**Kick-off: 250 mL centrifuge bottle**

Teaching and process laboratories spin suspensions down in quarter-litre batches, pour off the liquid and reuse the bottle. They want a wide-mouth centrifuge bottle with a screw cap that survives that routine. We plan 200,000 a year.

**Use**
- Hold 250 mL below the neck; runs are made with 200 to 250 mL.
- Rated at 13,200 g at the rotor's outer radius. The neck end sits nearer the axis and feels about 45% of that.
- The pellet must be visible from outside.
- No leak when inverted, after closing by hand with no more than 2.9 N m. The cap must come off in 2.5 turns or fewer.
- Stand on a 10 degree slope, empty or full.
- Empty mass with cap under 70 g.

**Fits**
- Rotor cavities are 62.0 to 62.5 mm in bore and 100 mm deep, with flat floors. The rotor lid leaves 130 mm above the floor.
- The neck must also take our existing 38 mm sealing caps: single start, right hand, crest 38 mm, root 33.4 mm, pitch 4.23 mm, bore 28.7 mm. Crest, root and bore are each within 0.2 mm.

**Environment**
- Autoclave at 121 °C for 20 minutes, opened.
- Freezer storage at -40 °C.
- Detergent, 70% ethanol and dilute bleach.

**Cost**
Aim for a factory cost of €0.90 complete and packed.

**Means**
We are a plastics labware firm with injection, blow moulding and thermoforming lines, a toolroom, trimming and light machining, pad printing and packing. Regular suppliers cover rubber and silicone parts, metal pressings, turned parts, film and labels.

## Design

**What the spin does to a bottle**

At 13,200 g the liquid presses the wall outwards, but the cavity carries the wall and floor. What nobody carries is the part above the cavity: shoulder, neck and cap. Taking 9 g for the cap and 4 g for the neck, their weight is 0.13 N, and at 45% of the rating they push down with 13,200 × 0.45 × 0.13 = 772 N. The shoulder has to bear that. On the bench the loads are small by comparison: about 3 N of full bottle and 2.9 N m of hand torque.

The material comes first. The autoclave rules out PET and leaves polyethylene too soft at 121 °C. Polycarbonate is clear, but repeated steam and alkaline detergent wear it down. Polypropylene takes the heat, ethanol, bleach and detergent, and is translucent, so that a pellet can show. I choose medical polypropylene for everything that touches the sample. Ordinary homopolymer turns brittle in a freezer, so I will ask for a copolymer grade and drop-test it cold.

**Filling the cavity, and the slope of the shoulder**

The body is 61.8 mm across. That leaves 0.2 mm in the tightest cavity and 0.7 mm in the widest, where the wall stretches by 0.7/61.8 = 1.1% before it finds support. Each further millimetre of play would add 1.6%, and cost capacity too.

With a 2.4 mm wall the inside is 57 mm across, or 2.55 mL per millimetre of height, so 250 mL needs nearly the full depth of the cavity. The shoulder then decides the height. A steep cone would carry the neck's load better. At 60 degrees, though, with the same capacity and neck and a shoulder wall of only 2.9 mm, the closed bottle comes to about 133 mm and hits the lid. At 45 degrees it is about 129 mm, which leaves little for moulding variation. I take 15 degrees, which gives 126.3 mm over the highest point of the cap. The straight wall ends at 99 mm, so the cavity backs all of it.

A flat shoulder bends, so it gets a 4 mm wall. Bending stress goes with thickness squared, and (2.4/4)² = 0.36 takes almost two thirds off. At 2.9 mm I estimate about 20 MPa in the spin, against a yield of 26 to 33 MPa. If the blowing machine then laid an even 2.5 mm, a full bottle could reach 26 to 29 MPa, with no margin, and creep comes on top. Using 4 mm everywhere would be simpler to blow, but it takes about 30 mL out of the inside, so that 250 mL would not go in even to the brim, and it adds 27 g, for 92 g in all. So the extra goes only where there is no cavity. The shoulder's outer edge is rounded at 6 mm and its root at the neck at 4 mm.

A hemispherical bottom would spread load well but would not stand. I use a 10 mm heel, which leaves a standing circle 41.8 mm across. The middle of the base is pushed up by 1 mm over 32 mm, to lift the middle of the pinch seam off the bench. In the spin this dome flattens onto the cavity floor. Its radius is 128.5 mm, so the bending strain is 1.2/128.5 = 0.9%, and 1.2/60 = 2% in the blend round it. A 3 mm push-up would have a radius of 44 mm and strain 2.7% in the dome itself.

**Closing a mouth that is never quite the same size**

The obvious seal is a silicone O-ring or a liner. Either is a third piece to buy, fit, wash and lose, and the price aim speaks against it. Instead a tapered ring is moulded under the cap's top and wedges into the mouth. Its outside slopes at 12 degrees. At full closure it is 0.15 mm a side larger than the bore just under the mouth's bevel, so the lip stretches by at most 0.15/14.4 = 1%.

The taper absorbs bore variation. I set the bore at 28.8 mm. If it comes out at the finish's upper limit of 28.9 mm, the cap seats 0.05/tan 12° = 0.24 mm lower. The rim normally stands 0.6 mm below the cap's ceiling, so there is room. If someone forces the cap, or the spin presses it down, the rim lands when the squeeze reaches 0.28 mm a side, and that protects the lip. The skirt is still 2.7 mm clear of the shoulder when shut.

The finish fixes the thread's diameters and pitch; the profile and length are mine. I use a buttress with a 10 degree bearing flank, so that little of the preload spreads the skirt. Two turns, with ramps at the ends, free the cap after 2.25 turns; a third turn would break the 2.5 limit. The cap's ridge is 0.95 mm deep, which is what our cap core releases. With 0.4 mm of play on the diameter, the flanks overlap by 0.75 mm, or 2 × π × 37.25 × 0.75 = 175 mm². If all of a 2.9 N m torque went into the thread at a friction of 0.2, the pull would be about 660 N, or 4 MPa on the flanks. The helix angle is 2.1 degrees, well under the friction angle, so the cap stays where it is left.

For grip, the cap is 44.8 mm across with 80 fine upright ribs. At 2.9 N m the fingers apply 2,900/22.4 = 129 N round the edge.

**Making the two mouldings**

The bottle cannot be injection moulded in one piece: the core would have to leave a 57 mm body through a 28.8 mm mouth. Injection blow moulding would give a finished neck, but it needs an injection mould and core rods as well as the blow mould. At 200,000 a year and €0.90, I prefer one two-part blow mould and an extruded parison. A 30 mm parison swells about 2.1 times to the body, and the outside thread is simply cut into the mould halves. The process asks for generous corners, which the heel and shoulder have, and for a parison programmed thicker at the shoulder. At 4 mm the shoulder cools slowest and sets the blowing cycle. It does not give an accurate mouth. After the neck is trimmed, one plunge of a cutter reams the bore and cuts the 0.5 mm bevel. That is why the neck has one smooth bore without a ledge.

The cap is injection moulded. The gate sits in a dimple in the top, so its stub stays below the surrounding ring. The outside has 1 degree of draft and the ribs run along the pull. The seal ring is 1.6 mm thick at its root, where the crowned top is 2.3 mm, to limit sink. The skirt is thicker than the top, about 2.9 mm under the grooves at its lower end, and will set the cooling time.

There are no bought parts. Both mouldings rest for a day to finish shrinking. The bottle is trimmed, reamed, blown out and rinsed, then gauged at body, bore and thread and leak-tested with air. At the start of a run and every hour after, the shoulder wall of a bottle is gauged all round, on the straight slope between its two roundings. If it is under 3.6 mm anywhere there, the bottles made since the last good one are scrapped. The cap is screwed on from above and the bottle is packed.

**Check against the brief**

- Capacity: met as drawn, about 252 mL below the neck and 265 mL to the brim. The margin is thin, so wall thickness must be watched: 0.1 mm more all round takes about 2 mL. Whether blown bottles keep to 250 mL isn't shown, and the blowing trial must measure it.
- 13,200 g: to be tested. From the estimates for thinner walls, the shoulder as drawn sees 20 × (2.9/4)² = 10.5 MPa, and the thinnest one let through, at 3.6 mm, 29 × (2.5/3.6)² = 14 MPa. The added thickness also weighs about 130 N in the spin, spread over the slope, for which I add a tenth: about 12 and 15 MPa, against a yield of 26 to 33 MPa. These figures hold for the slope. Through the rounding at the neck the wall thins from 4 to 2.3 mm, and through the outer one to 2.4 mm, so the stress there may be higher, and only the spins can show it. This is still the design's weakest spot, because I don't know how much of that margin creep takes, or whether the blowing machine can hold 3.6 mm. A blowing trial must show the second. Before release, full bottles with shoulders at 3.6 mm must pass repeated spins at 13,200 g without a lasting sag. Bottles under 80% full may cave in at the air pocket and are outside the rating.
- Cavity: met as drawn, with 0.2 to 0.7 mm of play. Blown diameters vary, so anything over 62.0 mm must be rejected.
- Height under the lid: met, 126.3 mm against 130.
- Neck finish: the listed sizes are met as drawn, with crest 38, root 33.4, pitch 4.23 and bore 28.8 mm. That our existing caps seat and seal on my profile and length is not shown. Their drawing must be compared with this neck, and samples tried on it, before the blow mould is cut.
- Mass: met, 65 g.
- Turns to open: met, 2.25.
- Leak-tightness within 2.9 N m: to be tested. I expect the ring to seat fully at about 2.4 N m.
- 10 degree slope: met. Empty, the centre of gravity is about 66 mm up, so it tips at atan(20.9/66) = 17.6 degrees; full, it is lower.
- Visible pellet: open. Unpigmented polypropylene is translucent, but the copolymers that stay tough in a freezer are usually hazier. The grade must be chosen for both, with a pellet viewed through 2.4 mm of it.
- Autoclave: to be tested for distortion over repeated cycles. The cap must be off its thread, or the cooling bottle collapses.
- -40 °C: to be tested; it depends on the copolymer grade. Not met for a closed bottle with 250 mL of water, which freezes to 250 × 1.09 = 272 mL, more than the 265 mL to the brim. Question to the buyer, to be settled before release: would 200 mL, which grows to 218 mL, do for the freezer? If not, the bottle needs at least 8 mL more room, which the model doesn't have.
- Detergent, ethanol and bleach: met by the material.
- €0.90: not costed. Two pieces, the moulded-in seal and the single blow mould with a reamed neck serve it. Material, cycle times, reaming, scrap and packing must be added up before the moulds are ordered.

design.py (build123d, millimetres) builds the pieces and their assembly, and ends with product, the parts list, where each made piece names the folder of its shop programs. Its other words: bodies: what moves as one, the first standing still; joints: a tree, each at 0 in the pose drawn; holds_by: the pair that keeps a setting, or hand, or load; stops: copies that meet at the end of a range; order: each copy with the way it comes from, and how far; show: about six seconds of the product at work; comes_out: pulls right out; carries: the load of its use; yearly: how many are made in a year; spec: the ratings, loads, sizes and flows of such a product; lead: screwed in along its way.

FILE: design.py
from math import cos, radians, tan

from build123d import *


# Bottle: 250 mL stand in the shoulder, 265 mL at the brim
BODY_D = 61.8  # slides into a 250 mL rotor cavity
BOTTLE_H = 122.8
WALL, SHOULDER_WALL = 2.4, 4  # thicker where the rotor's cavity gives no support
HEEL_R = 10
SHOULDER_Z, SHOULDER_R, SHOULDER_ANGLE = 103.6, 6, 15
PUSH_UP_D, PUSH_UP_H, PUSH_UP_BLEND = 32, 1, 60  # shallow dome, which lies down on the cavity's floor in a spin, its sizes
NECK_D, NECK_BLEND = 33.4, 4
MOUTH_D, MOUTH_CHAMFER = 28.8, 0.5  # one smooth bore, and the bevel under which the seal ring seats

# 38 mm finish of laboratory bottles (crest 38, root 33.4, bore 28.7, each within 0.2): buttress thread, one start, right hand
THREAD_D, PITCH, TURNS = 38, 4.23, 2
THREAD_Z = 111.3  # lower end of the neck's thread, under its crest
LOAD_FLANK, BACK_FLANK, NECK_CREST, CAP_CREST = 10, 25, 0.7, 1
THREAD_PLAY = 0.4  # on the diameter
CAP_THREAD_H = 0.95  # as deep as the cap's core lets go
RUN_OUT, RUN_OUT_ANGLE, FOOTING = 5, 30, 0.3  # ramps at the thread's ends, and how far it stands in its wall

# Cap, with z = 0 at the edge of its skirt
CAP_D, CAP_H, CAP_EDGE_R, CROWN, DRAFT = 44.8, 16, 2, 0.5, 1
BAND_H = 1.8  # smooth band under the ribs
RIBS, RIB_TOP, RIB_H, FLUTE_R, FLUTE_DEPTH = 80, 14, 0.35, 0.5, 0.3
GATE_RING_D, GATE_RING_H, GATE_RING_R = 8.5, 0.4, 0.8
DIMPLE_D, DIMPLE_FLOOR_D, DIMPLE_DEPTH = 4, 2.5, 0.5
CAP_TOP, CEILING_R, LEAD_IN = 2, 0.8, 0.3
SEAL_H, SEAL_ROOT, SEAL_TIP, SEAL_ANGLE, SEAL_R = 4, 1.6, 0.7, 12, 0.3  # tapered seal ring
SQUEEZE = 0.15  # on each side at closing torque: the ring wedges into the mouth and stretches the lip
RIM_GAP = 0.6  # over the rim when shut: the ring seats first, and the rim lands before the lip is overstretched
CAP_BORE = THREAD_D + THREAD_PLAY
CAP_DEPTH = CAP_H - CAP_TOP
CAP_Z = BOTTLE_H + RIM_GAP - CAP_DEPTH
GATE_Z = CAP_H + CROWN + GATE_RING_H
DIMPLE_Z = GATE_Z - DIMPLE_DEPTH

UP = (Align.CENTER, Align.CENTER, Align.MIN)


def slope(angle):
    return tan(radians(angle))


def corner(sketch, r, z):
    return sketch.vertices().sort_by_distance((r, z, 0))[0]


def skirt_r(z):
    """Radius over the cap's ribs."""
    return CAP_D / 2 - z * slope(DRAFT)


def bottle_form(height, neck_d=NECK_D, wall=0, shoulder_wall=0):
    """The bottle's outside as a solid, with a bare neck up to height; with walls, the room inside it."""
    body, neck = BODY_D / 2 - wall, neck_d / 2
    shoulder_z = SHOULDER_Z + wall * slope(SHOULDER_ANGLE) - shoulder_wall / cos(radians(SHOULDER_ANGLE))
    neck_z = shoulder_z + (body - neck) * slope(SHOULDER_ANGLE)
    dome = (PUSH_UP_D**2 / 4 + PUSH_UP_H**2) / (2 * PUSH_UP_H)
    with BuildPart() as form:
        with BuildSketch(Plane.XZ) as half:
            Polygon((0, wall), (body, wall), (body, shoulder_z), (neck, neck_z), (neck, height), (0, height), align=None)
            with Locations((0, PUSH_UP_H - dome)):
                Circle(dome + wall, mode=Mode.SUBTRACT)
            fillet(corner(half, PUSH_UP_D / 2, wall), PUSH_UP_BLEND - wall)
            fillet(corner(half, body, wall), HEEL_R - wall)
            fillet(corner(half, body, shoulder_z), SHOULDER_R - wall)
            fillet(corner(half, neck, neck_z), NECK_BLEND + shoulder_wall)
        revolve(axis=Axis.Z)
    return form.part


def thread(root, crest, width, z):
    """A buttress ridge between two radii, from height z up. The neck's stands outward and bears on its underside; the cap's lies against it."""
    side = 1 if crest > root else -1
    foot = root - side * FOOTING
    load = [(r, (r - THREAD_D / 2) * slope(LOAD_FLANK)) for r in (foot, crest)]
    back = load[1][1] + side * width
    with BuildPart() as ridge:
        with BuildSketch(Plane.XZ) as section:
            Polygon(*load, (crest, back), (foot, back + (crest - foot) * slope(BACK_FLANK)), align=None)
        path = Edge.make_helix(PITCH, PITCH / 4, crest)
        quarter = sweep(path=path, is_frenet=True, mode=Mode.PRIVATE)
        for k in range(4 * TURNS):
            add(Location((0, 0, z + k * PITCH / 4), 90 * k) * quarter)
        for end, way in ((0, -1), (TURNS * PITCH, 1)):
            along = way * (path % 0) - Vector(side * slope(RUN_OUT_ANGLE), 0, 0)
            extrude(Pos(0, 0, z + end) * section.sketch, RUN_OUT, dir=along.normalized())
    return ridge.part


def neck_thread():
    return thread(NECK_D / 2, THREAD_D / 2, NECK_CREST, THREAD_Z)


def make_bottle():
    with BuildPart() as bottle:
        add(bottle_form(BOTTLE_H))
        add(neck_thread())
        add(bottle_form(BOTTLE_H, MOUTH_D, WALL, SHOULDER_WALL), mode=Mode.SUBTRACT)
        # Bevel in the mouth
        chamfer(bottle.edges().group_by(Axis.Z)[-1].sort_by(SortBy.RADIUS)[0], MOUTH_CHAMFER)
    return bottle.part


def make_cap():
    edge, bore, gate = skirt_r(CAP_H) - RIB_H, CAP_BORE / 2, GATE_RING_D / 2
    root = MOUTH_D / 2 + SQUEEZE + (RIM_GAP + MOUTH_CHAMFER) * slope(SEAL_ANGLE)
    nose, nose_z = root - SEAL_H * slope(SEAL_ANGLE), CAP_DEPTH - SEAL_H
    with BuildPart() as cap:
        with BuildSketch(Plane.XZ) as half:
            # Skirt and crowned top
            with BuildLine():
                Polyline((0, CAP_H + CROWN), (0, 0), (skirt_r(0), 0), (skirt_r(RIB_TOP - RIB_H), RIB_TOP - RIB_H),
                         (skirt_r(RIB_TOP) - RIB_H, RIB_TOP), (edge, CAP_H))
                TangentArc((0, CAP_H + CROWN), (edge, CAP_H), tangent=(1, 0))
            make_face()
            fillet(corner(half, edge, CAP_H), CAP_EDGE_R)
            # Ring and dimple round the gate
            Polygon((0, CAP_H), (gate + CROWN, CAP_H), (gate - GATE_RING_H, GATE_Z), (0, GATE_Z), align=None)
            fillet(corner(half, gate - GATE_RING_H, GATE_Z), GATE_RING_R)
            Polygon((0, DIMPLE_Z), (DIMPLE_FLOOR_D / 2, DIMPLE_Z), (DIMPLE_D / 2, GATE_Z), (0, GATE_Z), align=None, mode=Mode.SUBTRACT)
            # Bore
            Polygon((0, 0), (bore + LEAD_IN, 0), (bore, LEAD_IN), (bore, CAP_DEPTH), (0, CAP_DEPTH), align=None, mode=Mode.SUBTRACT)
            fillet(corner(half, bore, CAP_DEPTH), CEILING_R)
            # Seal ring
            ring = [(root - SEAL_ROOT, CAP_DEPTH), (nose - SEAL_TIP, nose_z), (nose, nose_z), (root, CAP_DEPTH)]
            Polygon(*ring, align=None)
            fillet([corner(half, *point) for point in ring], SEAL_R)
        revolve(axis=Axis.Z)
        # Thread
        add(thread(bore, bore - CAP_THREAD_H, CAP_CREST, THREAD_Z - CAP_Z))
        # Flutes between the grip ribs
        with Locations((0, 0, BAND_H)), PolarLocations(skirt_r(BAND_H) - FLUTE_DEPTH + FLUTE_R, RIBS):
            Cylinder(FLUTE_R, CAP_H, rotation=(0, -DRAFT, 0), align=UP, mode=Mode.SUBTRACT)
    return cap.part


if __name__ == "__main__":
    assembly = Compound(children=[
        Location((0, 0, 0)) * make_bottle(),  # Bottle-1
        Location((0, 0, CAP_Z)) * make_cap(),  # Cap-1
    ])

OPEN = 360 * (TURNS + 0.25)  # the thread's ramps have passed each other
RING_MEETS = 360 * SQUEEZE / slope(SEAL_ANGLE) / PITCH  # degrees before shut at which the seal ring meets the mouth
CLOSING, FREE_RUN = 2400, 10  # N mm
CAP_WEIGHT, EMPTY, FULL = 0.09, 0.6, 3.1  # N
RCF = 13200  # g at the rotor's outer radius
NECK_SHARE, TOP_WEIGHT = 0.45, 0.13  # the share of it that cap and neck feel, 70 to 115 mm nearer the axis; their weight, N
LIFT, ROTOR_DEPTH, POUR = 100, 100, 120  # mm off the bench, mm into the cavity, degrees of tilt
SEAL = ["Cap-1", "Bottle-1"]
ON_RIBS = [skirt_r(CAP_H / 2), 0, CAP_Z + CAP_H / 2]
ON_BODY = [BODY_D / 2, 0, SHOULDER_Z / 2]
FINISH = "translucent #ebebf0 plastic"

product = {
    "name": "Wide-mouth centrifuge bottle, 250 mL",
    "yearly": 200000,
    "pieces": {
        "Bottle": {"folder": "bottle", "material": "PP medical", "finish": FINISH},
        "Cap": {"folder": "cap", "material": "PP medical", "finish": FINISH},
    },
    "bodies": {"bottle": ["Bottle-1"], "cap": ["Cap-1"]},
    # At the end of its range the cap is off its thread and lifts straight away
    "joints": [{"name": "cap", "type": "screw", "on": "bottle", "moves": "cap", "at": [0, 0, BOTTLE_H], "axis": [0, 0, 1],
                "pitch": PITCH, "range": [0, OPEN], "comes_out": True, "holds_by": SEAL}],
    "stops": [{"joint": "cap", "at": 0, "between": SEAL}],
    "order": [{"put": ["Bottle-1"]}, {"put": ["Cap-1"], "from": [0, 0, 1], "travel": CAP_H, "lead": PITCH, "at": [0, 0, BOTTLE_H]}],
    "show": [{"move": {"cap": OPEN}, "seconds": 2.8}, {"move": {"cap": RING_MEETS}, "seconds": 2.2}, {"move": {"cap": 0}, "seconds": 1}],
    # The weight at rest; in a spin the rotor's cavity carries wall and base
    "carries": [{"on": ["Bottle-1"], "newtons": FULL}],
    "spec": {
        "size": [BODY_D, BODY_D, CAP_Z + GATE_Z], "grams": 65,
        "mates": [],
        "wetted": ["Bottle-1", "Cap-1"], "meets": ["water", "ethanol", "bleach", "autoclave"], "range_c": [-40, 121],
        "rcf": RCF,  # 80% full or more
        "loads": [{"joint": "cap", "newton_metres": 2.9},
                  {"on": "Bottle-1", "newtons": RCF * NECK_SHARE * TOP_WEIGHT, "way": [0, 0, -1], "at": [0, 0, BOTTLE_H]}],  # cap and neck in a spin
        # It is filled and poured with the cap taken away
        "flows": [{"of": "water", "in": [0, 0, BOTTLE_H / 2], "out": [0, 0, BOTTLE_H + 2 * CAP_H], "open": {"cap": OPEN}, "shut": {"cap": 0}}],
        "acts": [
            {"act": "lift", "mate": "bench", "from": 0, "to": LIFT, "grip": "Bottle-1", "at": ON_BODY, "by": ["weight"],
             "curve": [[0, 0], [1, EMPTY], [LIFT, EMPTY]], "source": "worked"},
            {"act": "screw cap open", "joint": "cap", "from": 0, "to": OPEN, "grip": "Cap-1", "at": ON_RIBS, "hold": "Bottle-1", "by": [SEAL],
             "curve": [[0, 0], [2, CLOSING / 2], [RING_MEETS, FREE_RUN], [OPEN, FREE_RUN]],
             "source": "breakaway at the usual half of closing; free run guessed"},
            {"act": "take the loose cap away", "mate": "bottle neck", "from": 0, "to": CAP_H, "grip": "Cap-1", "at": ON_RIBS, "hold": "Bottle-1",
             "by": ["weight"], "curve": [[0, 0], [1, CAP_WEIGHT], [CAP_H, CAP_WEIGHT]], "source": "worked"},
            {"act": "screw cap close", "joint": "cap", "from": OPEN, "to": 0, "grip": "Cap-1", "at": ON_RIBS, "hold": "Bottle-1", "by": [SEAL],
             "curve": [[OPEN, FREE_RUN], [RING_MEETS, FREE_RUN], [0, CLOSING]],
             "source": "wedge worked; 1.9 to 2.9 N m is usual for 38 mm caps; free run guessed"},
            {"act": "tube into hole", "mate": "250 mL rotor cavity", "from": ROTOR_DEPTH, "to": 0, "grip": "Cap-1", "at": ON_RIBS,
             "by": ["weight"], "curve": [[ROTOR_DEPTH, -FULL], [1, -FULL], [0, 0]], "source": "weight worked; depth guessed"},
            {"act": "tube from hole", "mate": "250 mL rotor cavity", "from": 0, "to": ROTOR_DEPTH, "grip": "Cap-1", "at": ON_RIBS,
             "by": ["weight", "suction"], "curve": [[0, 0], [1, 1.5 * FULL], [10, FULL], [ROTOR_DEPTH, FULL]],
             "source": "weight worked; suction and depth guessed"},
            {"act": "pour off", "mate": "beaker", "from": 0, "to": POUR, "grip": "Bottle-1", "at": ON_BODY,
             "by": ["weight"], "curve": [[0, FULL], [POUR / 4, FULL], [POUR, EMPTY - CAP_WEIGHT]], "source": "weight worked; angles guessed"},
        ],
    },
}
